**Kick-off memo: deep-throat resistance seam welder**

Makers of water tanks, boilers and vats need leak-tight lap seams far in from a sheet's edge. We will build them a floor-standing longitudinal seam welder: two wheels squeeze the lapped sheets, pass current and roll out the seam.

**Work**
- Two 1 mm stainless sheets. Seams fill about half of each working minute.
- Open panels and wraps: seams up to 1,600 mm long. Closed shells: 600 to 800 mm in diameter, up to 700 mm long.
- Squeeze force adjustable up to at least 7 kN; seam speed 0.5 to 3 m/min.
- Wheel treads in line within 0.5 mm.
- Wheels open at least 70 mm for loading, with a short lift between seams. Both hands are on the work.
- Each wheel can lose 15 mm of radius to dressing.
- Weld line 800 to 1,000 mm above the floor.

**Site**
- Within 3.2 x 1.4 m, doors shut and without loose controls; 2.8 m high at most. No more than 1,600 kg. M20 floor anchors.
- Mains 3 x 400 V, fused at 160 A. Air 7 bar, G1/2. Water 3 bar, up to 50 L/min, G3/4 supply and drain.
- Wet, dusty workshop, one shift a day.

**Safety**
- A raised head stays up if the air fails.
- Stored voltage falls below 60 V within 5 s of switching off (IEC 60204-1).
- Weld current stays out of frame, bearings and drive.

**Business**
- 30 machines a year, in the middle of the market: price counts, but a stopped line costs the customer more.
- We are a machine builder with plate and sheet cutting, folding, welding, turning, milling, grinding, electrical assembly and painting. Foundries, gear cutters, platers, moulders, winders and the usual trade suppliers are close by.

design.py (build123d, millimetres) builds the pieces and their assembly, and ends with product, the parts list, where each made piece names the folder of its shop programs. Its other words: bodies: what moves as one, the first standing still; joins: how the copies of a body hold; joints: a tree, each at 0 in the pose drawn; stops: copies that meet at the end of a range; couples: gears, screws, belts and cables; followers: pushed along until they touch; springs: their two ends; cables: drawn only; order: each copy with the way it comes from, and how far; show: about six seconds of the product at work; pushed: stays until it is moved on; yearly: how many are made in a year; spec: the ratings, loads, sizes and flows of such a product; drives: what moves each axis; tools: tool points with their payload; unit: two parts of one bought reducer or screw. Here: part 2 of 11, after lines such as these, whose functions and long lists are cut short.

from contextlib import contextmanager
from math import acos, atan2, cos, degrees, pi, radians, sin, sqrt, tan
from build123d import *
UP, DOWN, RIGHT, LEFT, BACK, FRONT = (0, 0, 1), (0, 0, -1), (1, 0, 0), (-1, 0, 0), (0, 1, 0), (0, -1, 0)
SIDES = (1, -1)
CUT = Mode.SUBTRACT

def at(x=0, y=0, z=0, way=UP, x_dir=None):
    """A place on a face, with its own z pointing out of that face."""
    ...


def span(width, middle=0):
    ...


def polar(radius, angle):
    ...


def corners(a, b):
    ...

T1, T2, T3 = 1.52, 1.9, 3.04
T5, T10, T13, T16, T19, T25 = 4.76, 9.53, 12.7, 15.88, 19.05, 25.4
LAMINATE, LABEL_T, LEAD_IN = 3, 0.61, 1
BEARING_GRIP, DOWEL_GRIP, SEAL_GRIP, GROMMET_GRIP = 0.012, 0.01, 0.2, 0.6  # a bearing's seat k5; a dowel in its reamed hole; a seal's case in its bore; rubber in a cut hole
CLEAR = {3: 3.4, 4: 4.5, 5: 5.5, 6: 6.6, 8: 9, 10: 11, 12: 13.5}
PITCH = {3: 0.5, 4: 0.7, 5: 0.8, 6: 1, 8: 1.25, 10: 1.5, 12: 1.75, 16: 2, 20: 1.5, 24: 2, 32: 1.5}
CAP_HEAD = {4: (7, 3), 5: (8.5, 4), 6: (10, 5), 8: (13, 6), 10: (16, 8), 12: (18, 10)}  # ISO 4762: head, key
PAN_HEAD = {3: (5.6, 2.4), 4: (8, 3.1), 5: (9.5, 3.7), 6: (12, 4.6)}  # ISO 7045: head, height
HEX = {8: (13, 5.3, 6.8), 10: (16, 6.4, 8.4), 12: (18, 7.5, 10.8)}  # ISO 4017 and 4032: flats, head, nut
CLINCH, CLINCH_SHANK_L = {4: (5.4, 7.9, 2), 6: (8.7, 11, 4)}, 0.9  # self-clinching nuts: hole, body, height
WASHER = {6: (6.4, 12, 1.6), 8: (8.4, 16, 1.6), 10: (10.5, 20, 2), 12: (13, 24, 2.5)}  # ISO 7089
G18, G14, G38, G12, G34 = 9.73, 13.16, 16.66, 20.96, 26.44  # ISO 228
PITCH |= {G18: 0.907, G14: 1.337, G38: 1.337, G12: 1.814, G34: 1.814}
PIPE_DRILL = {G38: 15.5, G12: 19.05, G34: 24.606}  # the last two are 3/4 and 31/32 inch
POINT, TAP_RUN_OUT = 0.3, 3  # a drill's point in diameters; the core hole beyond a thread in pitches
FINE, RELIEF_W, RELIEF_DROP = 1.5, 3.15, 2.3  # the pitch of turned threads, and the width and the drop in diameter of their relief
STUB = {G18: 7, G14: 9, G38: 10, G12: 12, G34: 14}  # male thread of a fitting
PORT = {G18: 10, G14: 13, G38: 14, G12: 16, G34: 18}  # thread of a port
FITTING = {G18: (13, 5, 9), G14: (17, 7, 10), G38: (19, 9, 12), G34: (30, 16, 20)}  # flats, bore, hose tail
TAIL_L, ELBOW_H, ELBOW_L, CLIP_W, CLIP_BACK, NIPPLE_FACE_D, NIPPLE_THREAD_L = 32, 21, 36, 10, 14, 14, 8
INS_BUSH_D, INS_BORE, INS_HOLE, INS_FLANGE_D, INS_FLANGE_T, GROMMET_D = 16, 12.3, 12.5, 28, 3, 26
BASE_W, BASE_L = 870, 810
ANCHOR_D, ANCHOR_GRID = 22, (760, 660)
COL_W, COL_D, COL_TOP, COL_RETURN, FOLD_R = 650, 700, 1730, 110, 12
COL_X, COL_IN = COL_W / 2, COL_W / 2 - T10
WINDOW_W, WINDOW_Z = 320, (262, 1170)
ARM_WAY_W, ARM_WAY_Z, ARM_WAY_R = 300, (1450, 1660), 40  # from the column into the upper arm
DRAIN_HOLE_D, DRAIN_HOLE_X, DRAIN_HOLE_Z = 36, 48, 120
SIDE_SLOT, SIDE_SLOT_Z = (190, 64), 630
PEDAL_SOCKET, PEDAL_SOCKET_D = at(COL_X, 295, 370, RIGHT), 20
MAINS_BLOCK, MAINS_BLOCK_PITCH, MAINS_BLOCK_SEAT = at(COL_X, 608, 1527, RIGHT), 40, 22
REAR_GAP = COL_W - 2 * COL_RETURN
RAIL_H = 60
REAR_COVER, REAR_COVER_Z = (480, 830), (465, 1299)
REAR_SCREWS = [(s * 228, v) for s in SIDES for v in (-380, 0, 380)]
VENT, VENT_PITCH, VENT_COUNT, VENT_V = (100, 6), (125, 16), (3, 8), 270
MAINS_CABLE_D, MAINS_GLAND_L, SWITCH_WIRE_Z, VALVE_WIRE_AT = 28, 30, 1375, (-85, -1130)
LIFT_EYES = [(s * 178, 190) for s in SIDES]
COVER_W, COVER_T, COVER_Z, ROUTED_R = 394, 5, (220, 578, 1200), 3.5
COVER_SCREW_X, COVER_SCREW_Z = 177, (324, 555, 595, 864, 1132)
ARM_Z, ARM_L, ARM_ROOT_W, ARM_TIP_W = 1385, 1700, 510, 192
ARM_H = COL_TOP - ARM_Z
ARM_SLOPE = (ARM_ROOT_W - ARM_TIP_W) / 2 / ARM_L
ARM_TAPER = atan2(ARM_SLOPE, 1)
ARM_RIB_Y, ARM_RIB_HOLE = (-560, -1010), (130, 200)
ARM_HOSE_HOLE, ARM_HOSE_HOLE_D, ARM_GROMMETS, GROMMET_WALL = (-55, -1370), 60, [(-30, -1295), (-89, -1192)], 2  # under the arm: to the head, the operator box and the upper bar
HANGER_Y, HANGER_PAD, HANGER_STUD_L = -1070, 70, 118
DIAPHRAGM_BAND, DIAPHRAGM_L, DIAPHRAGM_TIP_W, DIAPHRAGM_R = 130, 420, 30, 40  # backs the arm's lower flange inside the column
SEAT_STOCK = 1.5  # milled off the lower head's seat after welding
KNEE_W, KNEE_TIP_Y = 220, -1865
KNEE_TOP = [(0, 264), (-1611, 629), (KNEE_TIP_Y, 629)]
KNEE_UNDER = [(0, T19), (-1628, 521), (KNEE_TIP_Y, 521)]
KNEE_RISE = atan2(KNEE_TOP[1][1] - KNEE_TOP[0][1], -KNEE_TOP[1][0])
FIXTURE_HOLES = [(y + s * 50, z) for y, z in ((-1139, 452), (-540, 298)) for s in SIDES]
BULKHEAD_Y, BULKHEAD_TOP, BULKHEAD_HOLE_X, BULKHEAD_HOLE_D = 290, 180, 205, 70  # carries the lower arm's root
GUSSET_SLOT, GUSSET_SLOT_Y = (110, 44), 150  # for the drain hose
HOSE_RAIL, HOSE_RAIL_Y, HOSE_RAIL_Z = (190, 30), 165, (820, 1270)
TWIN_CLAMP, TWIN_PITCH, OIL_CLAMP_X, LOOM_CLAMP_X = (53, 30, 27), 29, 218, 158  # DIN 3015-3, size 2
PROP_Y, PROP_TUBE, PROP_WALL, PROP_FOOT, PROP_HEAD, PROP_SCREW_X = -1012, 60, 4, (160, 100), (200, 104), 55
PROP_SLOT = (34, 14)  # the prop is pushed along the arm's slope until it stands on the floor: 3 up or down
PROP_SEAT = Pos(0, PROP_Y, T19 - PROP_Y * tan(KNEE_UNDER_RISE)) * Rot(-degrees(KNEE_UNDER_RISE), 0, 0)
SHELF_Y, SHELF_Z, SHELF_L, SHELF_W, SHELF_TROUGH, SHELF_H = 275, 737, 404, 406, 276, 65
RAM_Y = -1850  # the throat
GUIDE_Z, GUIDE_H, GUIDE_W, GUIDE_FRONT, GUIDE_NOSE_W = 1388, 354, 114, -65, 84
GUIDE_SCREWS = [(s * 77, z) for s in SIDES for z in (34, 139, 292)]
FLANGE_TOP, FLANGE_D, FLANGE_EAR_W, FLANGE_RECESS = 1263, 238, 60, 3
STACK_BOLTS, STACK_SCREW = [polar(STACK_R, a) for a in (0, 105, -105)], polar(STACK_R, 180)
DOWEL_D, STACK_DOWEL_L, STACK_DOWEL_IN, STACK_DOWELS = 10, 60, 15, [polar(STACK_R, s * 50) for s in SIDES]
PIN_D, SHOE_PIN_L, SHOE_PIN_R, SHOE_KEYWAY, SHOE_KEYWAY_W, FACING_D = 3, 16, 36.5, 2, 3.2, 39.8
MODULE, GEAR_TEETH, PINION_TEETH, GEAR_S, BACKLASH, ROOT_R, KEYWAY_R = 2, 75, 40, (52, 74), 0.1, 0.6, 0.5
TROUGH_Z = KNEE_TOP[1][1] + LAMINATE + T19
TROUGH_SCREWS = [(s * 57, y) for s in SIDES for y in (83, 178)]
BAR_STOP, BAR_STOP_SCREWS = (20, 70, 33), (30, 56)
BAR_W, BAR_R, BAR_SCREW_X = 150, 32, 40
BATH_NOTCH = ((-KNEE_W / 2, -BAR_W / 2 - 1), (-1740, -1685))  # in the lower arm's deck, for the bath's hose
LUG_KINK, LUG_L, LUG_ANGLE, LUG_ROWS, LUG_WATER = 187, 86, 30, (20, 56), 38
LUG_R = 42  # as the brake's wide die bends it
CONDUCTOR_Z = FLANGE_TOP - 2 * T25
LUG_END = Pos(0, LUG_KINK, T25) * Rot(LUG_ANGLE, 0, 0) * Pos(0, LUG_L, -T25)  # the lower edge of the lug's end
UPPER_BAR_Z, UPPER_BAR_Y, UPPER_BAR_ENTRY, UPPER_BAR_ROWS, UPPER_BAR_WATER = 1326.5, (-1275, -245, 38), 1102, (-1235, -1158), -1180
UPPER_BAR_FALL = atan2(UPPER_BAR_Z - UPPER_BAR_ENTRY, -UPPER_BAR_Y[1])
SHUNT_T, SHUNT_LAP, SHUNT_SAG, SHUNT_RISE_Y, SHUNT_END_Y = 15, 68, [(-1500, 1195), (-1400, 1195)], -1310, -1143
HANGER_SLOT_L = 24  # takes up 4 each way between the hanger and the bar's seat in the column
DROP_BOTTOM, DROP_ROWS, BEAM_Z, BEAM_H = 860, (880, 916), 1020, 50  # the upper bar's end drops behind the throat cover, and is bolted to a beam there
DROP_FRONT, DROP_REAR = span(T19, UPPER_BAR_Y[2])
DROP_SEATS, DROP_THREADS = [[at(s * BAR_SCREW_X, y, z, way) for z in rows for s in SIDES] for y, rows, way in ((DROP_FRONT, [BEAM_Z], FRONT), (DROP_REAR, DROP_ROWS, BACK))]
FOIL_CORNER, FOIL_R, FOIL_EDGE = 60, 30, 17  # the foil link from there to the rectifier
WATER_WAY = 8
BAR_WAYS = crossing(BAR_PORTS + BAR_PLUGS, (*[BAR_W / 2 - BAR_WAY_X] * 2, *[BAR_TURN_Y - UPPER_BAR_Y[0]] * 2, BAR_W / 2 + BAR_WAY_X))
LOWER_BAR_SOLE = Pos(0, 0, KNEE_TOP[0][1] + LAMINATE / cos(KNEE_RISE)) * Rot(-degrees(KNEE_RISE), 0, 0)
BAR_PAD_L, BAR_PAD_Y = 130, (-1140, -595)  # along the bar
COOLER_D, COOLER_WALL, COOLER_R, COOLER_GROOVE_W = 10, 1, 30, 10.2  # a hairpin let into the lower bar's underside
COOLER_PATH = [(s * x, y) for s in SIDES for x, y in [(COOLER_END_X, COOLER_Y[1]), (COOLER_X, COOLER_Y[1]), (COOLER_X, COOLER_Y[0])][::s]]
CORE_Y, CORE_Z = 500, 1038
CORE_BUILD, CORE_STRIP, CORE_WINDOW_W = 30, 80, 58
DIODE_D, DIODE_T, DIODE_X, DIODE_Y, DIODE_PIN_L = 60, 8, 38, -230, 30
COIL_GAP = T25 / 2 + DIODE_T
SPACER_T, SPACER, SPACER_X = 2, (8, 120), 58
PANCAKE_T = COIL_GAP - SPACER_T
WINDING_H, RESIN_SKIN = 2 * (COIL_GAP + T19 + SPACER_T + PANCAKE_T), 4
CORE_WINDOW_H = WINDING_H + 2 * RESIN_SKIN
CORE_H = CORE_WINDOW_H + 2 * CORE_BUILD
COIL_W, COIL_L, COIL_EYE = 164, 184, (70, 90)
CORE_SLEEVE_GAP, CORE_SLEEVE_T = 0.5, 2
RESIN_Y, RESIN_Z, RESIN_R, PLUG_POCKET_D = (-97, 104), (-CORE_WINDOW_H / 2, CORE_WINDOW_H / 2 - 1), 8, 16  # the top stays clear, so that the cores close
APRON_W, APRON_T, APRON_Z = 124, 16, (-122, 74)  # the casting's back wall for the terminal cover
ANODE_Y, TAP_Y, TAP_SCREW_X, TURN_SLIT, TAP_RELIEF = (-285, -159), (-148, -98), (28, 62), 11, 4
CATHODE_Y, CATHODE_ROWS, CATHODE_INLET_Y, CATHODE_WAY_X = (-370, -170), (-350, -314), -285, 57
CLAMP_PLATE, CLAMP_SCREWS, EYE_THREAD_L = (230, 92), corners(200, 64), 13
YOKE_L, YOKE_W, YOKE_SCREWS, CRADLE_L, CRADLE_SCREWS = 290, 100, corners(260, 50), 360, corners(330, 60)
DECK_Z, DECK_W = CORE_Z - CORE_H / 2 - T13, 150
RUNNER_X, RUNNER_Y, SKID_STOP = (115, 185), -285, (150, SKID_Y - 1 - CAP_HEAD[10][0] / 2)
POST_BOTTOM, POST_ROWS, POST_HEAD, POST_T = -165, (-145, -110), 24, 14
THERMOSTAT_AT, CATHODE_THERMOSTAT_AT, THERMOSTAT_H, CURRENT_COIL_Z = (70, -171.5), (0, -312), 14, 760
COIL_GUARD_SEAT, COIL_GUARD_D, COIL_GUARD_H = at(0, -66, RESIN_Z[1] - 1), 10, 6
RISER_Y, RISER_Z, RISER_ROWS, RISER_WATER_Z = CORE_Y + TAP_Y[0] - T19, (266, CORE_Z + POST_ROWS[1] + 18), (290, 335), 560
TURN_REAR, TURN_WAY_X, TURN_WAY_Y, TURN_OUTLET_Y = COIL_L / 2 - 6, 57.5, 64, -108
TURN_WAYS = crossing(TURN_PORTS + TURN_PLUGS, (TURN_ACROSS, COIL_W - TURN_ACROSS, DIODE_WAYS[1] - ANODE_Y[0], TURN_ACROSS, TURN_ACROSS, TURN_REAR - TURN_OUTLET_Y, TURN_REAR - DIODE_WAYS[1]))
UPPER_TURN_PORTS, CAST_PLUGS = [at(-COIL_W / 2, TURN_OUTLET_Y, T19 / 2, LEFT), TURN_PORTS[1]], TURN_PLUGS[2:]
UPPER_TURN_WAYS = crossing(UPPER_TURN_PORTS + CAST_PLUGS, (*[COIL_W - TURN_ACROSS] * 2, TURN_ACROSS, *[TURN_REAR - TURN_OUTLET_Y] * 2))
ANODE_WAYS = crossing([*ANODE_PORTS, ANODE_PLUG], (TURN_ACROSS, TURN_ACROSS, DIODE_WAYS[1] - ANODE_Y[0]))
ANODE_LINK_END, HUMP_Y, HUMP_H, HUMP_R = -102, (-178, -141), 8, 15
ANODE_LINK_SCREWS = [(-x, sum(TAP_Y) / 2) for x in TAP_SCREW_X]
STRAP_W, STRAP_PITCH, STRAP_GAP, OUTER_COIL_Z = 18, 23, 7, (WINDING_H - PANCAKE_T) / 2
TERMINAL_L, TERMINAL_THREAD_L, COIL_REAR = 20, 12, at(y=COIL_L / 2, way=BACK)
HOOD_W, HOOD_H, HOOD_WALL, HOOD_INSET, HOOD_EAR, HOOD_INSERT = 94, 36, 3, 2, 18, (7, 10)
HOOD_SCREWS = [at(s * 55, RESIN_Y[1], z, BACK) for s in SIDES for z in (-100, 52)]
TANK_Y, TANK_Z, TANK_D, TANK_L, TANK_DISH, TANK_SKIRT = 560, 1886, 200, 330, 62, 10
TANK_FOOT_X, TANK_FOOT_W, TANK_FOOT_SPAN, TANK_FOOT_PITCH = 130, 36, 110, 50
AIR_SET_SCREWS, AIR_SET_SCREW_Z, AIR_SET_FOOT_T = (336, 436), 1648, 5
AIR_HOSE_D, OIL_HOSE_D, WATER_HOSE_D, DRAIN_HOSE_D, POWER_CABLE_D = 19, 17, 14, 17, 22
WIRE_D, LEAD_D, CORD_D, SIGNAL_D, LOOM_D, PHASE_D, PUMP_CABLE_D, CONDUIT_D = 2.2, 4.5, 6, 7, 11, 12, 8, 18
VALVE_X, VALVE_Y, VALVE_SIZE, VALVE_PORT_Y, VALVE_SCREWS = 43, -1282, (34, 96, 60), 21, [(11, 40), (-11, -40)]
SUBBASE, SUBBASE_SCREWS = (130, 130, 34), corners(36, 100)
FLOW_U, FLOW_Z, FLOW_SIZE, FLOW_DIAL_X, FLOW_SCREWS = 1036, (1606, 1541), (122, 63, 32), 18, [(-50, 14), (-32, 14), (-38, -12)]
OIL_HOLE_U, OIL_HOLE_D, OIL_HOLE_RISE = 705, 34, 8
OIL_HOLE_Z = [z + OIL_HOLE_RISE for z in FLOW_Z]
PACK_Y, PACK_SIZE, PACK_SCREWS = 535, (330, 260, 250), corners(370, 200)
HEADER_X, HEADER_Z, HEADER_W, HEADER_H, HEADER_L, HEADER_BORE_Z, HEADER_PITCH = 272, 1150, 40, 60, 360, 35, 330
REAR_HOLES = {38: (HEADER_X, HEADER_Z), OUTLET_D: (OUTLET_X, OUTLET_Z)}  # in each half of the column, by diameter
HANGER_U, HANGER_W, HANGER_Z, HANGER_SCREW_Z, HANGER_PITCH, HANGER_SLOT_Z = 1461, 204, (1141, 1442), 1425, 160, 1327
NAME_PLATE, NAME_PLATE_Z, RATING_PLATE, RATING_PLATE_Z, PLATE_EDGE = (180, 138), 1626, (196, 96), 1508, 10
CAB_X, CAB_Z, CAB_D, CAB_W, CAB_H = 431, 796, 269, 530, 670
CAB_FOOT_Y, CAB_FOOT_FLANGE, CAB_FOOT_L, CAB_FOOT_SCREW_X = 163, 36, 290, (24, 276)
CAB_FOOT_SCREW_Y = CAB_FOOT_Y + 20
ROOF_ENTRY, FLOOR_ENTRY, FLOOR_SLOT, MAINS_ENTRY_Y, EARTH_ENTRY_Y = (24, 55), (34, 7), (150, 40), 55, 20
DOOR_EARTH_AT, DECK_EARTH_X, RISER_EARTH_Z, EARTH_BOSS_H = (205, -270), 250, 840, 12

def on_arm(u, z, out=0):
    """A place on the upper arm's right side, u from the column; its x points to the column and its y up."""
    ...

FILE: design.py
# ---------------------------------------------------------------- features
def block(x, y, z, mode=Mode.ADD):
    with Locations((min(x), min(y), min(z))):
        Box(abs(x[1] - x[0]), abs(y[1] - y[0]), abs(z[1] - z[0]), align=Align.MIN, mode=mode)


def boss(d, height, *places, mode=Mode.ADD):
    with Locations(*places or [at()]):
        Cylinder(d / 2, height, align=(Align.CENTER, Align.CENTER, Align.MIN), mode=mode)


def drill(d, depth, *places):
    with Locations(*places):
        Cylinder(d / 2, depth, align=(Align.CENTER, Align.CENTER, Align.MAX), mode=CUT)


def blind(d, depth, *places):
    """A hole that ends in the drill's point."""
    drill(d, depth, *places)
    with Locations(*[place * at(z=-depth, way=DOWN) for place in places]):
        Cone(d / 2, 0, POINT * d, align=(Align.CENTER, Align.CENTER, Align.MIN), mode=CUT)


def lead_in(d, *mouths):
    """A chamfer at the mouth of a bore."""
    with Locations(*[mouth * at(way=DOWN) for mouth in mouths]):
        Cone(d / 2 + LEAD_IN, d / 2 - 0.1, LEAD_IN + 0.1, align=(Align.CENTER, Align.CENTER, Align.MIN), mode=CUT)


def tap_drill(d, pitch=None):
    return PIPE_DRILL.get(d) or round(d - (pitch or PITCH[d]) + 0.01, 1)


def tap(d, depth, *places):
    """A blind thread over its core hole."""
    blind(tap_drill(d), depth + TAP_RUN_OUT * PITCH[d], *places)
    drill(d, depth, *places)


def port(d, *places):
    tap(d, PORT[d], *places)


def drilled_circuit(ways):
    """Water ways that meet, each with a port or a plug in its mouth."""
    for mouth, depth in ways:
        blind(WATER_WAY, depth, mouth)
        port(G18, mouth)


def nipple_seat(place, wall):
    """A spot face, and a thread whose core hole goes through the wall."""
    boss(NIPPLE_FACE_D, 4, place, mode=CUT)
    drill(tap_drill(6), wall, place)
    drill(6, NIPPLE_THREAD_L, place)


def on_top(points, z):
    return [at(x, y, z) for x, y in points]


def outline(points, plane=Plane.XY):
    """A closed sketch through (u, v) or (u, v, corner radius)."""
    with BuildSketch(plane) as sketch:
        Polygon(*[p[:2] for p in points], align=None)
        for u, v, radius in [p for p in points if len(p) == 3 and p[2]]:
            fillet(sketch.vertices().sort_by_distance((u, v, 0))[0], radius)
    return sketch.sketch


def oblong(u, v, radius=0):
    return [(u[0], v[0], radius), (u[1], v[0], radius), (u[1], v[1], radius), (u[0], v[1], radius)]


def centred(size, radius=0):
    return oblong(span(size[0]), span(size[1]), radius)


def along_x(points, x, mode=Mode.ADD):
    extrude(outline(points, Plane.YZ.offset(min(x))), abs(x[1] - x[0]), dir=RIGHT, mode=mode)


def along_y(points, y, mode=Mode.ADD):
    extrude(outline(points, Plane.XZ.offset(-min(y))), abs(y[1] - y[0]), dir=BACK, mode=mode)


def along_z(points, z, mode=Mode.ADD):
    extrude(outline(points, Plane.XY.offset(min(z))), abs(z[1] - z[0]), dir=UP, mode=mode)


def hexagon(flats, height, place=None, mode=Mode.ADD):
    with BuildSketch(Plane(place or at())) as sketch:
        RegularPolygon(flats / 2, 6, major_radius=False)
    extrude(sketch.sketch, height, mode=mode)


def slot(length, width, depth, place):
    with BuildSketch(Plane(place)) as sketch:
        SlotOverall(length, width)
    extrude(sketch.sketch, -depth, mode=CUT)


def section(*points):
    """Half the section of a round piece, through (diameter, z) or (diameter, z, corner radius)."""
    return outline([(d / 2, *rest) for d, *rest in points], Plane.XZ)


def shank(d, z0, z1, edge=1):
    """The section of a round bar with both ends chamfered."""
    return section((0, z0), (d - 2 * edge, z0), (d, z0 + edge), (d, z1 - edge), (d - 2 * edge, z1), (0, z1))


def fine_thread(d, z0, z1):
    """The section's points for a fine thread from its tip at z0 to its relief at the shoulder z1."""
    way = 1 if z1 > z0 else -1
    return [(d - 2, z0), (d, z0 + way), (d, z1 - way * RELIEF_W), (d - RELIEF_DROP, z1 - way * RELIEF_W), (d - RELIEF_DROP, z1)]


def folded(middle, t, radius):
    """The section of a bent plate, from the corners of its middle line and its inside radius."""
    points = [Vector(*p[:2]) for p in middle]
    ways = [(b - a).normalized() for a, b in zip(points, points[1:])]
    faces = {1: [], -1: []}
    for given, point, a, b in zip(middle, points, ways[:1] + ways, ways + ways[-1:]):
        mitre, turn = Vector(-a.Y - b.Y, a.X + b.X) / (1 + a.dot(b)), a.cross(b).Z
        inside = given[2] if len(given) == 3 else radius
        for side in SIDES:
            corner = point + mitre * (side * t / 2)
            faces[side].append((corner.X, corner.Y, 0 if abs(turn) < 1e-9 else inside if turn * side > 0 else inside + t))
    return faces[1] + faces[-1][::-1]


def spur(teeth, z, phase=0):
    """Involute teeth of 20 degrees with rounded roots, the first centred at the angle phase."""
    pitch_r, pressure = MODULE * teeth / 2, radians(20)
    base, root, tip = pitch_r * cos(pressure), pitch_r - 1.25 * MODULE, pitch_r + MODULE

    def half(r):
        roll = acos(min(base / r, 1))
        return degrees((pi * MODULE / 2 - BACKLASH) / (2 * pitch_r) + tan(pressure) - pressure - tan(roll) + roll)

    form = root + 0.8 * ROOT_R
    foot = half(form) + degrees(ROOT_R / root)
    with BuildSketch(Plane.XY.offset(z)) as sketch:
        with BuildLine():
            for k in range(teeth):
                a = phase + 360 * k / teeth
                for side in SIDES:
                    flank = ThreePointArc(*[polar(r, a + side * half(r)) for r in (tip, pitch_r, form)])
                    TangentArc(flank @ 1, polar(root, a + side * foot), tangent=flank % 1)
                ThreePointArc(*[polar(tip, a + s * half(tip)) for s in (-1, 0, 1)])
                Line(polar(root, a + foot), polar(root, a + 360 / teeth - foot))
        make_face()
    return sketch.sketch


def tube(outside, bore, length):
    with BuildPart() as part:
        boss(outside, length)
        boss(bore, length, mode=CUT)
    return part.part


def plate(size, t, holes=(), d=0, radius=0):
    with BuildPart() as part:
        along_z(centred(size, radius), (0, t))
        if holes:
            drill(d, t, *on_top(holes, t))
    return part.part


# ---------------------------------------------------------------- standard parts
def make_cap_screw(d, length):
    head, key = CAP_HEAD[d]
    with BuildPart() as part:
        revolve(section((0, -length), (d - 1, -length), (d, 0.5 - length), (d, 0), (head, 0), (head, 0.9 * d), (head - 0.2 * d, d), (0, d)), Axis.Z)
        hexagon(key, d / 2, at(z=d / 2), CUT)
    return part.part


def make_pan_screw(d, length):
    head, height = PAN_HEAD[d]
    with BuildPart() as part:
        revolve(section((0, -length), (d, -length), (d, 0), (head, 0), (head, height, 0.6 * height), (0, height)), Axis.Z)
        block(span(d), span(d / 5), (height / 2, height), CUT)
        block(span(d / 5), span(d), (height / 2, height), CUT)
    return part.part


def make_hex_bolt(d, length):
    with BuildPart() as part:
        hexagon(*HEX[d][:2])
        boss(d, length, at(z=-length))
    return part.part


def nut(d, flats, height):
    with BuildPart() as part:
        hexagon(flats, height)
        boss(d, height, mode=CUT)
    return part.part


def make_nut(d):
    return nut(d, HEX[d][0], HEX[d][2])


def make_clinch_nut(d):
    hole, body, height = CLINCH[d]
    with BuildPart() as part:
        revolve(section((d, -CLINCH_SHANK_L), (hole, -CLINCH_SHANK_L), (hole, 0), (body, 0), (body, height), (d, height)), Axis.Z)
    return part.part


def make_washer(d):
    bore, outside, t = WASHER[d]
    return tube(outside, bore, t)


def dowel(length, d=PIN_D):
    with BuildPart() as part:
        revolve(shank(d + DOWEL_GRIP, 0, length, d / 10), Axis.Z)
    return part.part


def o_ring(bore, cord):
    with BuildPart() as part:
        Torus((bore + cord) / 2, cord / 2)
    return part.part


def key(size):
    """DIN 6885 A, lying along x."""
    width, height, length = size[:3]
    with BuildPart() as part:
        with BuildSketch():
            SlotOverall(length, width)
        extrude(amount=height)
        chamfer(part.edges().group_by(Axis.Z)[-1], KEYWAY_R)
    return part.part


def keyway(d, size):
    """In a hub, toward +x."""
    return oblong((0, d / 2 + size[4]), span(size[0]), KEYWAY_R)


def inner_ring(bore, outside, width):
    return tube(bore + 0.32 * (outside - bore), bore, width)


def outer_ring(bore, outside, width):
    return tube(outside, bore + 0.32 * (outside - bore) + 0.1, width)


def eye_bolt(d, length, collar, outside, eye):
    """DIN 580."""
    cord = (outside - eye) / 2
    with BuildPart() as part:
        revolve(section((0, -length), (d, -length), (d, 0), (collar, 0), (collar, 0.3 * cord), (0.6 * collar, 0.8 * cord), (0, 0.8 * cord)), Axis.Z)
        with Locations(at(z=outside / 2 + 1, way=FRONT)):
            Torus((eye + cord) / 2, cord / 2)
    return part.part


def clip(place, hose_d):
    """A worm-drive clip on the hose's end."""
    boss(hose_d + 2, CLIP_W, place)
    boss(8, 22, place * at(-11, hose_d / 2 + 3, CLIP_W / 2, RIGHT))


def hose_tail(thread, hose_d, length=TAIL_L):
    flats, bore, tail = FITTING[thread]
    with BuildPart() as part:
        boss(thread, STUB[thread], at(z=-STUB[thread]))
        hexagon(flats, 8)
        boss(tail, length)
        clip(at(z=length - CLIP_BACK), hose_d)
        drill(bore, length + STUB[thread], at(z=length))
    return part.part


def hose_elbow(thread, hose_d, height=ELBOW_H):
    """Its tail points along x."""
    flats, bore, tail = FITTING[thread]
    with BuildPart() as part:
        revolve(section((0, -STUB[thread]), (thread, -STUB[thread]), (thread, 0), (flats - 0.5, 0), (flats - 0.5, height + flats / 2, 3), (0, height + flats / 2)), Axis.Z)
        hexagon(flats, 5)
        boss(tail, ELBOW_L, at(z=height, way=RIGHT))
        clip(at(ELBOW_L - CLIP_BACK, 0, height, RIGHT), hose_d)
        drill(bore, height + STUB[thread] + bore / 2, at(z=height + bore / 2))
        drill(bore - 0.5, ELBOW_L, at(ELBOW_L, 0, height, RIGHT))
    return part.part


def insulating_bush(length, bore=INS_BORE, hole=INS_BUSH_D, flange=INS_FLANGE_D):
    d = hole - 0.2
    with BuildPart() as part:
        revolve(section((bore, -length), (d - 1, -length), (d, 0.5 - length), (d, 0), (flange, 0), (flange, INS_FLANGE_T), (bore, INS_FLANGE_T)), Axis.Z)
    return part.part


# ---------------------------------------------------------------- frame
def make_base_plate():
    with BuildPart() as part:
        along_z(centred((BASE_W, BASE_L), 3), (0, T19))
        drill(ANCHOR_D, T19, *on_top(corners(*ANCHOR_GRID), T19))
        drill(10, T19, *[at(x, PACK_Y - COL_D / 2 + y, T19) for x, y in PACK_SCREWS])
    return part.part


def column_half():
    x, front, rear = COL_X - T10 / 2, T10 / 2, COL_D - T10 / 2
    with BuildPart() as part:
        along_z(folded([(0, front), (x, front), (x, rear), (REAR_GAP / 2, rear)], T10, FOLD_R), (T19, COL_TOP))
        along_y(oblong(span(WINDOW_W), WINDOW_Z, 20), (0, T10), CUT)
        along_y(oblong(span(ARM_WAY_W), ARM_WAY_Z, ARM_WAY_R), (0, T10), CUT)
        drill(DRAIN_HOLE_D, T10, at(DRAIN_HOLE_X, 0, DRAIN_HOLE_Z, FRONT))
        drill(6, T10, *[at(COVER_SCREW_X, 0, z, FRONT) for z in COVER_SCREW_Z])
        drill(6, T10, *[at(u, COL_D, z + v, BACK) for z in REAR_COVER_Z for u, v in REAR_SCREWS if u > 0])
        drill(CLEAR[8], T10, *[at(HEADER_X, COL_D, z, BACK) for z in span(HEADER_PITCH, HEADER_Z)])
        for d, (u, z) in REAR_HOLES.items():
            drill(d, T10, at(u, COL_D, z, BACK))
    return part.part


def make_column_right():
    with BuildPart() as part:
        add(column_half())
        slot(*SIDE_SLOT, T10, at(COL_X, SHELF_Y, SIDE_SLOT_Z, RIGHT))
        drill(PEDAL_SOCKET_D, T10, PEDAL_SOCKET)
        drill(5, T10, *[MAINS_BLOCK * Pos(x, 0) for x in span(MAINS_BLOCK_PITCH)])
        drill(GROMMET_D, T10, MAINS_BLOCK)
    return part.part


def make_column_left():
    with BuildPart() as part:
        add(column_half())
        mirror(about=Plane.YZ, mode=Mode.REPLACE)
        drill(GROMMET_D, T10, at(-HEADER_X, COL_D, SWITCH_WIRE_Z, BACK))
    return part.part


def make_column_roof():
    with BuildPart() as part:
        along_z(oblong(span(2 * COL_IN), (T10, COL_D - T10), FOLD_R + 1), (-T19, 0))
        drill(16, T19, *on_top(LIFT_EYES, 0))
        drill(10, T19, *[at(x, TANK_Y + y) for x, y in corners(2 * TANK_FOOT_X, TANK_FOOT_PITCH)])
    return part.part


def make_rear_rail():
    return plate((REAR_GAP, RAIL_H), T10)


def make_transformer_deck():
    """One side: a runner from the rear opening to the rectifier, with a wing to the column's wall; the tap post passes between the two."""
    (inner, outer), (front, rear), end = RUNNER_X, span(DECK_W), COL_D - CORE_Y
    with BuildPart() as part:
        along_z([(inner, RUNNER_Y, 10), (outer, RUNNER_Y, 10), (outer, front, 20), (COL_IN, front), (COL_IN, rear), (outer, rear, 20), (outer, end), (inner, end)], (0, T19))
        drill(10, T19, *on_top([*CRADLE_SCREWS[:2], SKID_STOP], T19))
        drill(6, T19, at(DECK_EARTH_X, 0, T19))
    return part.part


def make_arm_diaphragm():
    """Leads the pull of the upper arm's lower flange into the column's side walls."""
    half = [(COL_IN, T10, FOLD_R + 1), (COL_IN, DIAPHRAGM_L, 0), (COL_IN - DIAPHRAGM_TIP_W, DIAPHRAGM_L, 10), (ARM_ROOT_W / 2 - T10, T10 + DIAPHRAGM_BAND, DIAPHRAGM_R)]
    with BuildPart() as part:
        along_z(half + [(-u, v, r) for u, v, r in half[::-1]], (0, T10))
    return part.part


def make_arm_gusset():
    """Continues a web of the upper arm from the diaphragm to the roof."""
    return plate((DIAPHRAGM_BAND, ARM_H - T10 - T19), T10)


def make_knee_gusset():
    """Continues a side of the lower arm to the bulkhead."""
    with BuildPart() as part:
        along_x([(T10, T19), (BULKHEAD_Y, T19), (BULKHEAD_Y, BULKHEAD_TOP), (T10, WINDOW_Z[0])], span(T16))
        slot(*GUSSET_SLOT, T16, at(T16 / 2, GUSSET_SLOT_Y, DRAIN_HOLE_Z, RIGHT))
    return part.part


def make_knee_bulkhead():
    with BuildPart() as part:
        along_z(oblong(span(2 * COL_IN), (T19, BULKHEAD_TOP)), (0, T16))
        drill(BULKHEAD_HOLE_D, T16, *[at(s * BULKHEAD_HOLE_X, (T19 + BULKHEAD_TOP) / 2, T16) for s in SIDES])
    return part.part


def make_hose_rail():
    return plate(HOSE_RAIL, T13, [(x - COL_IN + HOSE_RAIL[0] / 2, 0) for x in (OIL_CLAMP_X, LOOM_CLAMP_X)], 8)


def twin_clamp(bore):
    _, width, height = TWIN_CLAMP
    with BuildPart() as part:
        add(plate(TWIN_CLAMP[:2], height, [(0, 0)], CLEAR[8], 2))
        drill(bore, width, *[at(x, width / 2, height / 2, BACK) for x in span(TWIN_PITCH)])
    return part.part


def make_hose_clamp():
    return twin_clamp(OIL_HOSE_D)


def make_loom_clamp():
    return twin_clamp(LOOM_D)


def arm_half():
    """A channel with tapered flanges; two make the upper arm."""
    root = on_arm(-ARM_ROOT_W / 4, 0)
    across = Plane(root.position, root.z_axis.direction, -root.x_axis.direction)
    reach, low, high = -ARM_ROOT_W, T10 / 2, ARM_H - T10 / 2
    with BuildPart() as part:
        extrude(outline(folded([(reach, low), (-T10 / 2, low), (-T10 / 2, high), (reach, high)], T10, FOLD_R), across), ARM_L + ARM_ROOT_W, dir=across.z_dir)
        block((0, ARM_ROOT_W), (-ARM_L, 0), (-1, ARM_H + 1), Mode.INTERSECT)
        drill(16, T10, at(0, HANGER_Y, 0, DOWN))
        drill(6, T10, *[at(x, VALVE_Y + y, ARM_H) for x, y in SUBBASE_SCREWS if x > 0])
    return part.part


def plate_screws(size):
    return corners(size[0] - PLATE_EDGE, size[1] - PLATE_EDGE)


def make_upper_arm_right():
    with BuildPart() as part:
        add(arm_half())
        drill(CLEAR[12], T10, *[on_arm(u, HANGER_SCREW_Z - ARM_Z) for u in span(HANGER_PITCH, HANGER_U)])
        drill(6, T10, *[on_arm(FLOW_U - x, z + y - ARM_Z) for z in FLOW_Z for x, y in FLOW_SCREWS])
        drill(OIL_HOLE_D, T10, *[on_arm(OIL_HOLE_U, z - ARM_Z) for z in OIL_HOLE_Z])
        drill(6, T10, *[on_arm(u, AIR_SET_SCREW_Z - ARM_Z) for u in AIR_SET_SCREWS])
        for size, z in ((NAME_PLATE, NAME_PLATE_Z), (RATING_PLATE, RATING_PLATE_Z)):
            drill(3, T10, *[on_arm(HANGER_U + x, z + y - ARM_Z) for x, y in plate_screws(size)])
    return part.part


def make_upper_arm_left():
    with BuildPart() as part:
        add(arm_half())
        mirror(about=Plane.YZ, mode=Mode.REPLACE)
        drill(GROMMET_D, T10, at(*VALVE_WIRE_AT, ARM_H), *on_top(ARM_GROMMETS, T10))
        drill(ARM_HOSE_HOLE_D, T10, at(*ARM_HOSE_HOLE, T10))
    return part.part


def arm_rib(y):
    # The hole's edges are ground round by hand for the hoses before the arm is closed
    x, z, snipe = ARM_ROOT_W / 2 + y * ARM_SLOPE - T10 / cos(ARM_TAPER), ARM_H / 2 - T10, 20
    with BuildPart() as part:
        along_z([(x, z - snipe), (x - snipe, z), (snipe - x, z), (-x, z - snipe), (-x, snipe - z), (snipe - x, -z), (x - snipe, -z), (x, snipe - z)], (0, T10))
        along_z(centred(ARM_RIB_HOLE, 50), (0, T10), CUT)
    return part.part


def make_rear_arm_rib():
    return arm_rib(ARM_RIB_Y[0])


def make_front_arm_rib():
    return arm_rib(ARM_RIB_Y[1])


def make_hanger_pad():
    return plate((HANGER_PAD, HANGER_PAD), T19, [(0, 0)], 12)


def make_upper_arm_nose():
    with BuildPart() as part:
        along_z(oblong(span(ARM_TIP_W), (ARM_Z - GUIDE_Z, COL_TOP - GUIDE_Z), 6), (0, T19))
        drill(12, T19, *on_top(GUIDE_SCREWS, T19))
    return part.part


def below_knee(depth, tip_y=KNEE_TIP_Y):
    """The line that runs depth under the lower arm's top."""
    (_, root), (knee_y, level), _ = KNEE_TOP
    return [(0, root - depth / cos(KNEE_RISE)), (knee_y - depth * tan(KNEE_RISE / 2), level - depth), (tip_y, level - depth)]


def make_lower_arm_side():
    with BuildPart() as part:
        along_x(KNEE_TOP + KNEE_UNDER[::-1], span(T16))
        drill(10, T16, *[at(T16 / 2, y, z, RIGHT) for y, z in FIXTURE_HOLES])
    return part.part


def make_lower_arm_web():
    root, knee, tip = below_knee(T16, KNEE_TIP_Y + T16)
    level = knee[1] + SEAT_STOCK
    with BuildPart() as part:
        along_x([root, (knee[0] - SEAT_STOCK / tan(KNEE_RISE), level, 2 * BAR_R), (tip[0], level), (tip[0], KNEE_UNDER[2][1]), *KNEE_UNDER[1::-1]], span(T16))
        with Locations(PROP_SEAT):
            Box(2 * T16, PROP_HEAD[1], 2 * T19, mode=CUT)
    return part.part


def lower_arm_deck_plate():
    """As it is welded in: the level end stands proud of the arm's sides."""
    root, knee, tip = below_knee(T16 / 2, KNEE_TIP_Y + T16)
    short, level = T16 / 2 * sin(KNEE_RISE), knee[1] + SEAT_STOCK
    with BuildPart() as part:
        along_x(folded([(-short, root[1] + short * tan(KNEE_RISE)), (knee[0] - SEAT_STOCK / tan(KNEE_RISE), level), (tip[0], level)], T16, BAR_R), span(KNEE_W - 2 * T16))
        along_z(oblong(*BATH_NOTCH, 8), span(2 * T16, level), CUT)
    return part.part


def seat_threads():
    """As (size, places)."""
    level = KNEE_TOP[2][1]
    return [(12, [at(x, RAM_Y + y, level) for x, y in TROUGH_SCREWS]), (6, [at(-(BAR_W + BAR_STOP[0]) / 2, KNEE_TIP_Y + y, level) for y in BAR_STOP_SCREWS])]


def make_lower_arm_deck():
    with BuildPart() as part:
        add(lower_arm_deck_plate())
        split(bisect_by=Plane.XY.offset(KNEE_TOP[2][1]), keep=Keep.BOTTOM)
        for d, places in seat_threads():
            drill(d, T19, *places)
    return part.part


def make_lower_arm_nose():
    return plate((KNEE_W - 2 * T16, KNEE_TOP[2][1] - KNEE_UNDER[2][1]), T16)


def make_prop_pad():
    return plate((KNEE_W - 2 * T16, PROP_HEAD[1]), T19, [(s * PROP_SCREW_X, 0) for s in SIDES], 12)


def make_prop_head():
    with BuildPart() as part:
        along_z(centred(PROP_HEAD, 2), (0, T16))
        for s in SIDES:
            slot(*PROP_SLOT, T16, at(s * PROP_SCREW_X, 0, T16, x_dir=BACK))
    return part.part


def make_prop_post():
    seat = Plane(Pos(0, -PROP_Y, -T10) * PROP_SEAT * Pos(0, 0, -T16))
    with BuildPart() as part:
        with BuildSketch():
            RectangleRounded(PROP_TUBE, PROP_TUBE, 2 * PROP_WALL)
            RectangleRounded(PROP_TUBE - 2 * PROP_WALL, PROP_TUBE - 2 * PROP_WALL, PROP_WALL, mode=CUT)
        extrude(amount=seat.origin.Z + PROP_TUBE)
        split(bisect_by=seat, keep=Keep.BOTTOM)
    return part.part


def make_prop_foot():
    return plate(PROP_FOOT, T10, [(0, 0)], 10, 3)  # the hole vents the post


def make_cabinet_shelf():
    edge, wall, top, floor = SHELF_W / 2, (SHELF_TROUGH - T5) / 2, -T5 / 2, T5 / 2 - SHELF_H
    with BuildPart() as part:
        along_x(folded([(-edge, top), (-wall, top), (-wall, floor), (wall, floor), (wall, top), (edge, top)], T5, 5), (0, SHELF_L - T5))
        drill(8, T5, *[at(CAB_X - COL_X + x, s * CAB_FOOT_SCREW_Y) for x in CAB_FOOT_SCREW_X for s in SIDES])
        along_z(oblong(span(120, CAB_X - COL_X + FLOOR_ENTRY[0] - 37), span(FLOOR_SLOT[0] + 20, FLOOR_ENTRY[1] + 10), 15), (-SHELF_H, 0), CUT)  # hoses and mains lead
    return part.part


def make_shelf_end():
    return plate((SHELF_TROUGH, SHELF_H), T5, radius=3)


def make_rear_cover():
    with BuildPart() as part:
        with BuildSketch():
            RectangleRounded(*REAR_COVER, 6)
            with Locations(*REAR_SCREWS):
                Circle(CLEAR[6] / 2, mode=CUT)
            with Locations((0, VENT_V), (0, -VENT_V)), GridLocations(*VENT_PITCH, *VENT_COUNT):
                SlotOverall(*VENT, mode=CUT)
        extrude(amount=T3)
    return part.part

def make_upper_throat_cover():
    """Two, one turned over, close round the upper bar."""
    half = T19 / 2 / cos(UPPER_BAR_FALL) + 1
    with BuildPart() as part:
        block((0.2, COVER_W / 2), span(COVER_T), (COVER_Z[1] + 0.5, COVER_Z[2]))
        along_y(oblong(span(BAR_W + 3), (UPPER_BAR_ENTRY - half, UPPER_BAR_ENTRY + half + COVER_T * tan(UPPER_BAR_FALL)), ROUTED_R), span(COVER_T), CUT)
        drill(CLEAR[6], COVER_T, *[at(COVER_SCREW_X, -COVER_T / 2, z, FRONT) for z in COVER_SCREW_Z[2:]])
    return part.part


def make_lower_throat_cover():
    rise = COVER_T * tan(KNEE_RISE) + 1
    with BuildPart() as part:
        block(span(COVER_W), span(COVER_T), COVER_Z[:2])
        along_y(oblong(span(KNEE_W + 3), (0, KNEE_TOP[0][1] + rise), ROUTED_R), span(COVER_T), CUT)
        along_y(oblong(span(BAR_W + 3), (0, below_knee(-LAMINATE - T19)[0][1] + rise), ROUTED_R), span(COVER_T), CUT)
        drill(CLEAR[6], COVER_T, *[at(s * COVER_SCREW_X, -COVER_T / 2, z, FRONT) for s in SIDES for z in COVER_SCREW_Z[:2]])
    return part.part


def make_cover_washer():
    return tube(18, 6.4, 1.6)


def make_lifting_eye():
    return eye_bolt(16, 27, 35, 63, 35)


def make_name_plate():
    return plate(NAME_PLATE, T1, plate_screws(NAME_PLATE), CLEAR[3], 5)


def make_rating_plate():
    return plate(RATING_PLATE, T1, plate_screws(RATING_PLATE), CLEAR[3], 2)


# ---------------------------------------------------------------- bars and shunt
def bar_rows(rows):
    return [(s * BAR_SCREW_X, row) for row in rows for s in SIDES]


def bar_ports(place):
    return [place * at(s * BAR_W / 2, way=(s, 0, 0)) for s in SIDES]


def water_way(place):
    """A drilling across a bar, with a port at each edge."""
    drill(WATER_WAY, BAR_W, place * at(BAR_W / 2, way=RIGHT))
    port(G18, *bar_ports(place))


def lower_bar_line():
    root, knee, tip = below_knee(-LAMINATE - T19 / 2)
    y = RISER_Y - T19 / 2
    return [(y, RISER_ROWS[1] + 25), (y, root[1] - y * tan(KNEE_RISE)), knee, tip]


def cooler_groove():
    return folded(COOLER_PATH, COOLER_GROOVE_W, COOLER_R - COOLER_GROOVE_W / 2)


def make_lower_bar():
    with BuildPart() as part:
        along_x(folded(lower_bar_line(), T19, BAR_R), span(BAR_W))
        extrude(outline(cooler_groove(), Plane(LOWER_BAR_SOLE)), COOLER_D, both=True, mode=CUT)
        drill(INS_BUSH_D, T19, *[at(x, RAM_Y + v, TROUGH_Z) for x, v in TROUGH_SCREWS])
        drill(12, T19, *[at(x, RISER_Y, z, BACK) for x, z in bar_rows(RISER_ROWS)])
    return part.part


def make_cooling_tube():
    with BuildPart() as part:
        with BuildLine() as path:
            FilletPolyline(*COOLER_PATH, radius=COOLER_R)
        with BuildSketch(Plane(at(*COOLER_PATH[0], way=LEFT))):
            Circle(COOLER_D / 2)
            Circle(COOLER_D / 2 - COOLER_WALL, mode=CUT)
        sweep(path=path.line)
    return part.part


def make_hose_clip():
    with BuildPart() as part:
        clip(at(), WATER_HOSE_D)
        boss(COOLER_D, CLIP_W, mode=CUT)
    return part.part


def make_lower_bar_insulator():
    with BuildPart() as part:
        block(span(BAR_W), (KNEE_TIP_Y - RAM_Y, KNEE_TOP[1][0] - RAM_Y - 20), (0, LAMINATE))
        drill(INS_HOLE, LAMINATE, *on_top(TROUGH_SCREWS, LAMINATE))
    return part.part


def make_bar_pad():
    """Keeps the lower bar off the arm when work lies on it."""
    return plate((BAR_W, BAR_PAD_L), LAMINATE)


def make_bar_stop():
    """Sets the lower bar, and with it the lower wheel, in line."""
    with BuildPart() as part:
        block(span(BAR_STOP[0]), (0, BAR_STOP[1]), (0, BAR_STOP[2]))
        drill(CLEAR[6], BAR_STOP[2], *[at(0, y, BAR_STOP[2]) for y in BAR_STOP_SCREWS])
    return part.part


def make_riser_bar():
    with BuildPart() as part:
        block(span(BAR_W), (0, T19), RISER_Z)
        drill(CLEAR[12], T19, *[at(x, 0, z, FRONT) for x, z in bar_rows([*RISER_ROWS, *[CORE_Z + row for row in POST_ROWS]])])
        drill(6, T19, at(z=RISER_EARTH_Z, way=FRONT))
        water_way(at(0, T19 / 2, RISER_WATER_Z))
    return part.part


def upper_bar_line():
    tip, knee, drop = UPPER_BAR_Y
    return [(tip, UPPER_BAR_Z), (knee, UPPER_BAR_Z), (drop, UPPER_BAR_ENTRY - drop * tan(UPPER_BAR_FALL)), (drop, DROP_BOTTOM)]


def make_upper_bar():
    with BuildPart() as part:
        along_x(folded(upper_bar_line(), T19, BAR_R), span(BAR_W))
        drill(10, T19, *on_top(bar_rows(UPPER_BAR_ROWS), UPPER_BAR_Z + T19 / 2))
        slot(HANGER_SLOT_L, INS_BUSH_D, T19, at(0, HANGER_Y, UPPER_BAR_Z + T19 / 2, x_dir=BACK))
        drill(INS_BUSH_D, T19, *DROP_SEATS)
        drill(10, T19, *DROP_THREADS)
        drilled_circuit(BAR_WAYS)
    return part.part


def make_bar_beam():
    """From wall to wall of the column: it carries the upper bar's rear end."""
    return plate((2 * COL_IN, BEAM_H), T19, bar_rows([0]), 12)


def make_beam_insulator():
    return plate((BAR_W + 2 * LAMINATE, BEAM_H + 2 * LAMINATE), LAMINATE, bar_rows([0]), INS_HOLE)


def make_beam_bush():
    return insulating_bush(T19 - 0.5)


def make_cathode_link():
    """A pack of foils with press-welded ends: the diodes bear neither the upper bar's weight nor its misfit."""
    y, under = DROP_REAR + SHUNT_T / 2, CORE_Z - T25 / 2
    z = under - SHUNT_T / 2
    with BuildPart() as part:
        along_x(folded([(y, DROP_ROWS[0] - FOIL_EDGE), (y, z - FOIL_CORNER), (y + FOIL_CORNER, z), (CORE_Y + CATHODE_ROWS[1] + FOIL_EDGE, z)], SHUNT_T, FOIL_R), span(BAR_W))
        boss(CLEAR[10], SHUNT_T, *DROP_THREADS, mode=CUT)
        drill(CLEAR[10], SHUNT_T, *[at(u, CORE_Y + v, under) for u, v in bar_rows(CATHODE_ROWS)])
    return part.part


def make_hanger_stud():
    with BuildPart() as part:
        revolve(shank(12, -HANGER_STUD_L, 0, 0.6), Axis.Z)
    return part.part


def make_hanger_bush():
    return insulating_bush(9)


def conductor_blank(spare=0):
    """Its lug is left longer by spare, to lie on the brake's die."""
    end = (LUG_END * Pos(0, spare, T25 / 2)).position
    kink = LUG_KINK + T25 / 2 * tan(radians(LUG_ANGLE / 2))
    with BuildPart() as part:
        boss(FLANGE_D, T25)
        along_x(folded([(0, T25 / 2), (kink, T25 / 2), (end.Y, end.Z)], T25, LUG_R), span(BAR_W))
        fillet([edge for edge in part.edges().filter_by(Axis.Z) if 1 < edge.center().Y < FLANGE_D / 2], 10)
    return part.part


def make_conductor_plate():
    with BuildPart() as part:
        add(conductor_blank())
        drill(CLEAR[12], T25, *on_top([*STACK_BOLTS, STACK_SCREW], T25))
        drill(DOWEL_D, T25, *on_top(STACK_DOWELS, T25))
        drill(10, T25, *[LUG_END * at(x, -y, T25) for x, y in bar_rows(LUG_ROWS)])
        water_way(LUG_END * at(0, -LUG_WATER, T25 / 2))
    return part.part


def make_shunt():
    """A stack of foils with press-welded ends, about the conductor plate's origin."""
    lap, crest = [(LUG_END * Pos(0, y, -SHUNT_T / 2)).position for y in (-SHUNT_LAP, 30)]
    under_bar = UPPER_BAR_Z - T19 / 2 - CONDUCTOR_Z
    sag = [(y - RAM_Y, z - CONDUCTOR_Z, 60) for y, z in SHUNT_SAG]
    with BuildPart() as part:
        along_x(folded([(lap.Y, lap.Z), (crest.Y, crest.Z, 22), *sag, (SHUNT_RISE_Y - RAM_Y, under_bar - SHUNT_T / 2), (SHUNT_END_Y - RAM_Y, under_bar - SHUNT_T / 2)], SHUNT_T, 50), span(BAR_W))
        drill(CLEAR[10], SHUNT_T, *[LUG_END * at(x, -y) for x, y in bar_rows(LUG_ROWS)])
        drill(CLEAR[10], SHUNT_T, *[at(x, y - RAM_Y, under_bar) for x, y in bar_rows(UPPER_BAR_ROWS)])
    return part.part


# ---------------------------------------------------------------- transformer and rectifier
def make_core_half():
    with BuildPart() as part:
        along_y(centred((CORE_WINDOW_W + 2 * CORE_BUILD, CORE_H), CORE_BUILD + 2), span(CORE_STRIP))
        along_y(centred((CORE_WINDOW_W, CORE_WINDOW_H), 2), span(CORE_STRIP), CUT)
        split(bisect_by=Plane.XY)
    return part.part


def round_core_leg(gap):
    return centred((2 * (CORE_BUILD + gap), CORE_STRIP + 2 * gap), gap + CORE_SLEEVE_GAP)


def make_core_sleeve():
    """Glass cloth in resin: the wall between the windings and the core's earthed middle leg."""
    z = span(CORE_WINDOW_H - SPACER_T)
    with BuildPart() as part:
        along_z(round_core_leg(CORE_SLEEVE_GAP + CORE_SLEEVE_T), z)
        along_z(round_core_leg(CORE_SLEEVE_GAP), z, CUT)
    return part.part


def make_primary_coil():
    """A double pancake of litz, whose strands are a fifth of the skin depth, with both ends outside; the four lie in series."""
    with BuildPart() as part:
        with BuildSketch():
            RectangleRounded(COIL_W, COIL_L, 48)
            RectangleRounded(*COIL_EYE, 6, mode=CUT)
        extrude(amount=PANCAKE_T)
    return part.part


def make_coil_spacer():
    """Holds the gap between a pancake and its secondary turn open for the resin."""
    return plate(SPACER, SPACER_T, radius=2)


def secondary_blank(with_anode):
    x, slit = COIL_W / 2, TURN_SLIT / 2
    left_end = [(-x, ANODE_Y[0], 6), (x, ANODE_Y[0], 6), (x, ANODE_Y[1]), (-slit, ANODE_Y[1], 5)] if with_anode else [(-x, TAP_Y[0]), (-slit, TAP_Y[0])]
    with BuildPart() as part:
        along_z([*left_end, (-slit, 0), (slit, 0), (slit, TAP_Y[0]), (x, TAP_Y[0]), (x, TURN_REAR, 10), (-x, TURN_REAR, 10)], (0, T19))
        along_z(centred(COIL_EYE, 7), (0, T19), CUT)
    return part.part


def make_secondary_turn():
    """The lower turn, from the centre tap to its diodes, drilled all round for water; it lies turned over, and the rectifier is stacked on it."""
    with BuildPart() as part:
        add(secondary_blank(True))
        drill(CLEAR[10], T19, *[at(u, sum(TAP_Y) / 2, T19) for u in TAP_SCREW_X])
        tap(4, 8, at(*THERMOSTAT_AT, T19))
        drilled_circuit(TURN_WAYS)
    return part.part


def make_upper_turn():
    """From the centre tap to the anode link, drilled all round for water."""
    with BuildPart() as part:
        add(secondary_blank(False))
        drill(CLEAR[10], T19, *[at(u, sum(TAP_Y) / 2, T19) for u in TAP_SCREW_X])
        drill(10, T19, *on_top(ANODE_LINK_SCREWS, T19))
        drilled_circuit(UPPER_TURN_WAYS)
    return part.part


def make_anode_plate():
    """Floats on the upper diodes, and cools them."""
    with BuildPart() as part:
        along_z(oblong(span(COIL_W), ANODE_Y, 6), (0, T19))
        drill(PIN_D, T19, *[at(s * DIODE_X, DIODE_Y, T19) for s in SIDES])
        tap(4, 8, at(*THERMOSTAT_AT, T19))
        drilled_circuit(ANODE_WAYS)
    return part.part


def make_anode_link():
    """A pack of foils with press-welded ends, from the upper turn into the diode clamp; its hump lets the anode plate find its own height and tilt."""
    z, (front, rear) = SHUNT_T / 2, HUMP_Y
    with BuildPart() as part:
        block(span(COIL_W), span(CLAMP_PLATE[1], DIODE_Y), (0, SHUNT_T))
        along_x(folded([(DIODE_Y, z), (front, z), ((front + rear) / 2, z + HUMP_H), (rear, z), (ANODE_LINK_END, z)], SHUNT_T, HUMP_R), (-COIL_W / 2, -TURN_SLIT / 2))
        drill(CLEAR[10], SHUNT_T, *on_top(ANODE_LINK_SCREWS, SHUNT_T))
        drill(CLEAR[4], SHUNT_T, *[at(s * DIODE_X, DIODE_Y, SHUNT_T) for s in SIDES])
    return part.part


def make_coil_link():
    """From one pancake over a secondary turn to the next."""
    return plate((STRAP_W, OUTER_COIL_Z + (STRAP_W - STRAP_GAP) / 2), T3, radius=2)


def make_middle_link():
    return plate((STRAP_W, 2 * STRAP_W), T3, radius=2)


def make_coil_terminal():
    with BuildPart() as part:
        boss(STRAP_W, TERMINAL_L)
        tap(8, TERMINAL_THREAD_L, at(z=TERMINAL_L))
    return part.part


def make_cover_insert():
    d, length = HOOD_INSERT
    with BuildPart() as part:
        boss(d, length, at(way=DOWN))  # knurled
        drill(4, length - 2, at())
    return part.part


def cast_in():
    """What lies in the resin, as {piece: (shape, places)}."""
    turns = [Pos(0, 0, -COIL_GAP) * Rot(0, 180, 0), Pos(0, 0, COIL_GAP)]
    return {
        "Primary coil": (make_primary_coil, [at(z=z - PANCAKE_T / 2) for z in (-OUTER_COIL_Z, *span(PANCAKE_T), OUTER_COIL_Z)]),
        "Middle link": (make_middle_link, [COIL_REAR * Pos(-STRAP_PITCH, 0)]),
        "Coil link": (make_coil_link, [COIL_REAR * Pos(0, s * (OUTER_COIL_Z + (STRAP_W + STRAP_GAP) / 2) / 2) for s in SIDES]),
        "Coil terminal": (make_coil_terminal, [COIL_REAR * Pos(-s * STRAP_PITCH, s * OUTER_COIL_Z) for s in SIDES]),
        "Coil spacer": (make_coil_spacer, [turn * Pos(s * SPACER_X, 0, z) for turn in turns for z in (-SPACER_T, T19) for s in SIDES]),
        "Secondary turn": (make_secondary_turn, turns[:1]),
        "Upper turn": (make_upper_turn, turns[1:]),
        "Cover insert": (make_cover_insert, HOOD_SCREWS),
    }


def make_coil_casting():
    """Filled epoxy, cast under vacuum: it shuts the primary in, and leads its heat to the water-cooled turns."""
    inserts = cast_in()
    with BuildPart() as part:
        along_z(oblong(span(COIL_W + 2 * RESIN_SKIN), RESIN_Y, RESIN_R), RESIN_Z)
        along_y(oblong(span(APRON_W), APRON_Z, RESIN_R), (RESIN_Y[1] - APRON_T, RESIN_Y[1]))
        along_z(round_core_leg(CORE_SLEEVE_GAP + CORE_SLEEVE_T), RESIN_Z, CUT)
        for turn, with_anode in zip(inserts["Secondary turn"][1] + inserts["Upper turn"][1], (True, False)):
            with Locations(turn):
                add(secondary_blank(with_anode), mode=CUT)
            boss(PLUG_POCKET_D, TERMINAL_L, *[turn * p for p in CAST_PLUGS], mode=CUT)
        boss(STRAP_W, TERMINAL_L, *inserts["Coil terminal"][1], mode=CUT)
        drill(*HOOD_INSERT, *HOOD_SCREWS)
        boss(COIL_GUARD_D + 0.2, COIL_GUARD_H, COIL_GUARD_SEAT, mode=CUT)
        for name in ("Primary coil", "Middle link", "Coil link", "Coil spacer"):
            make, places = inserts[name]
            add([place * make() for place in places], mode=CUT)
    return part.part
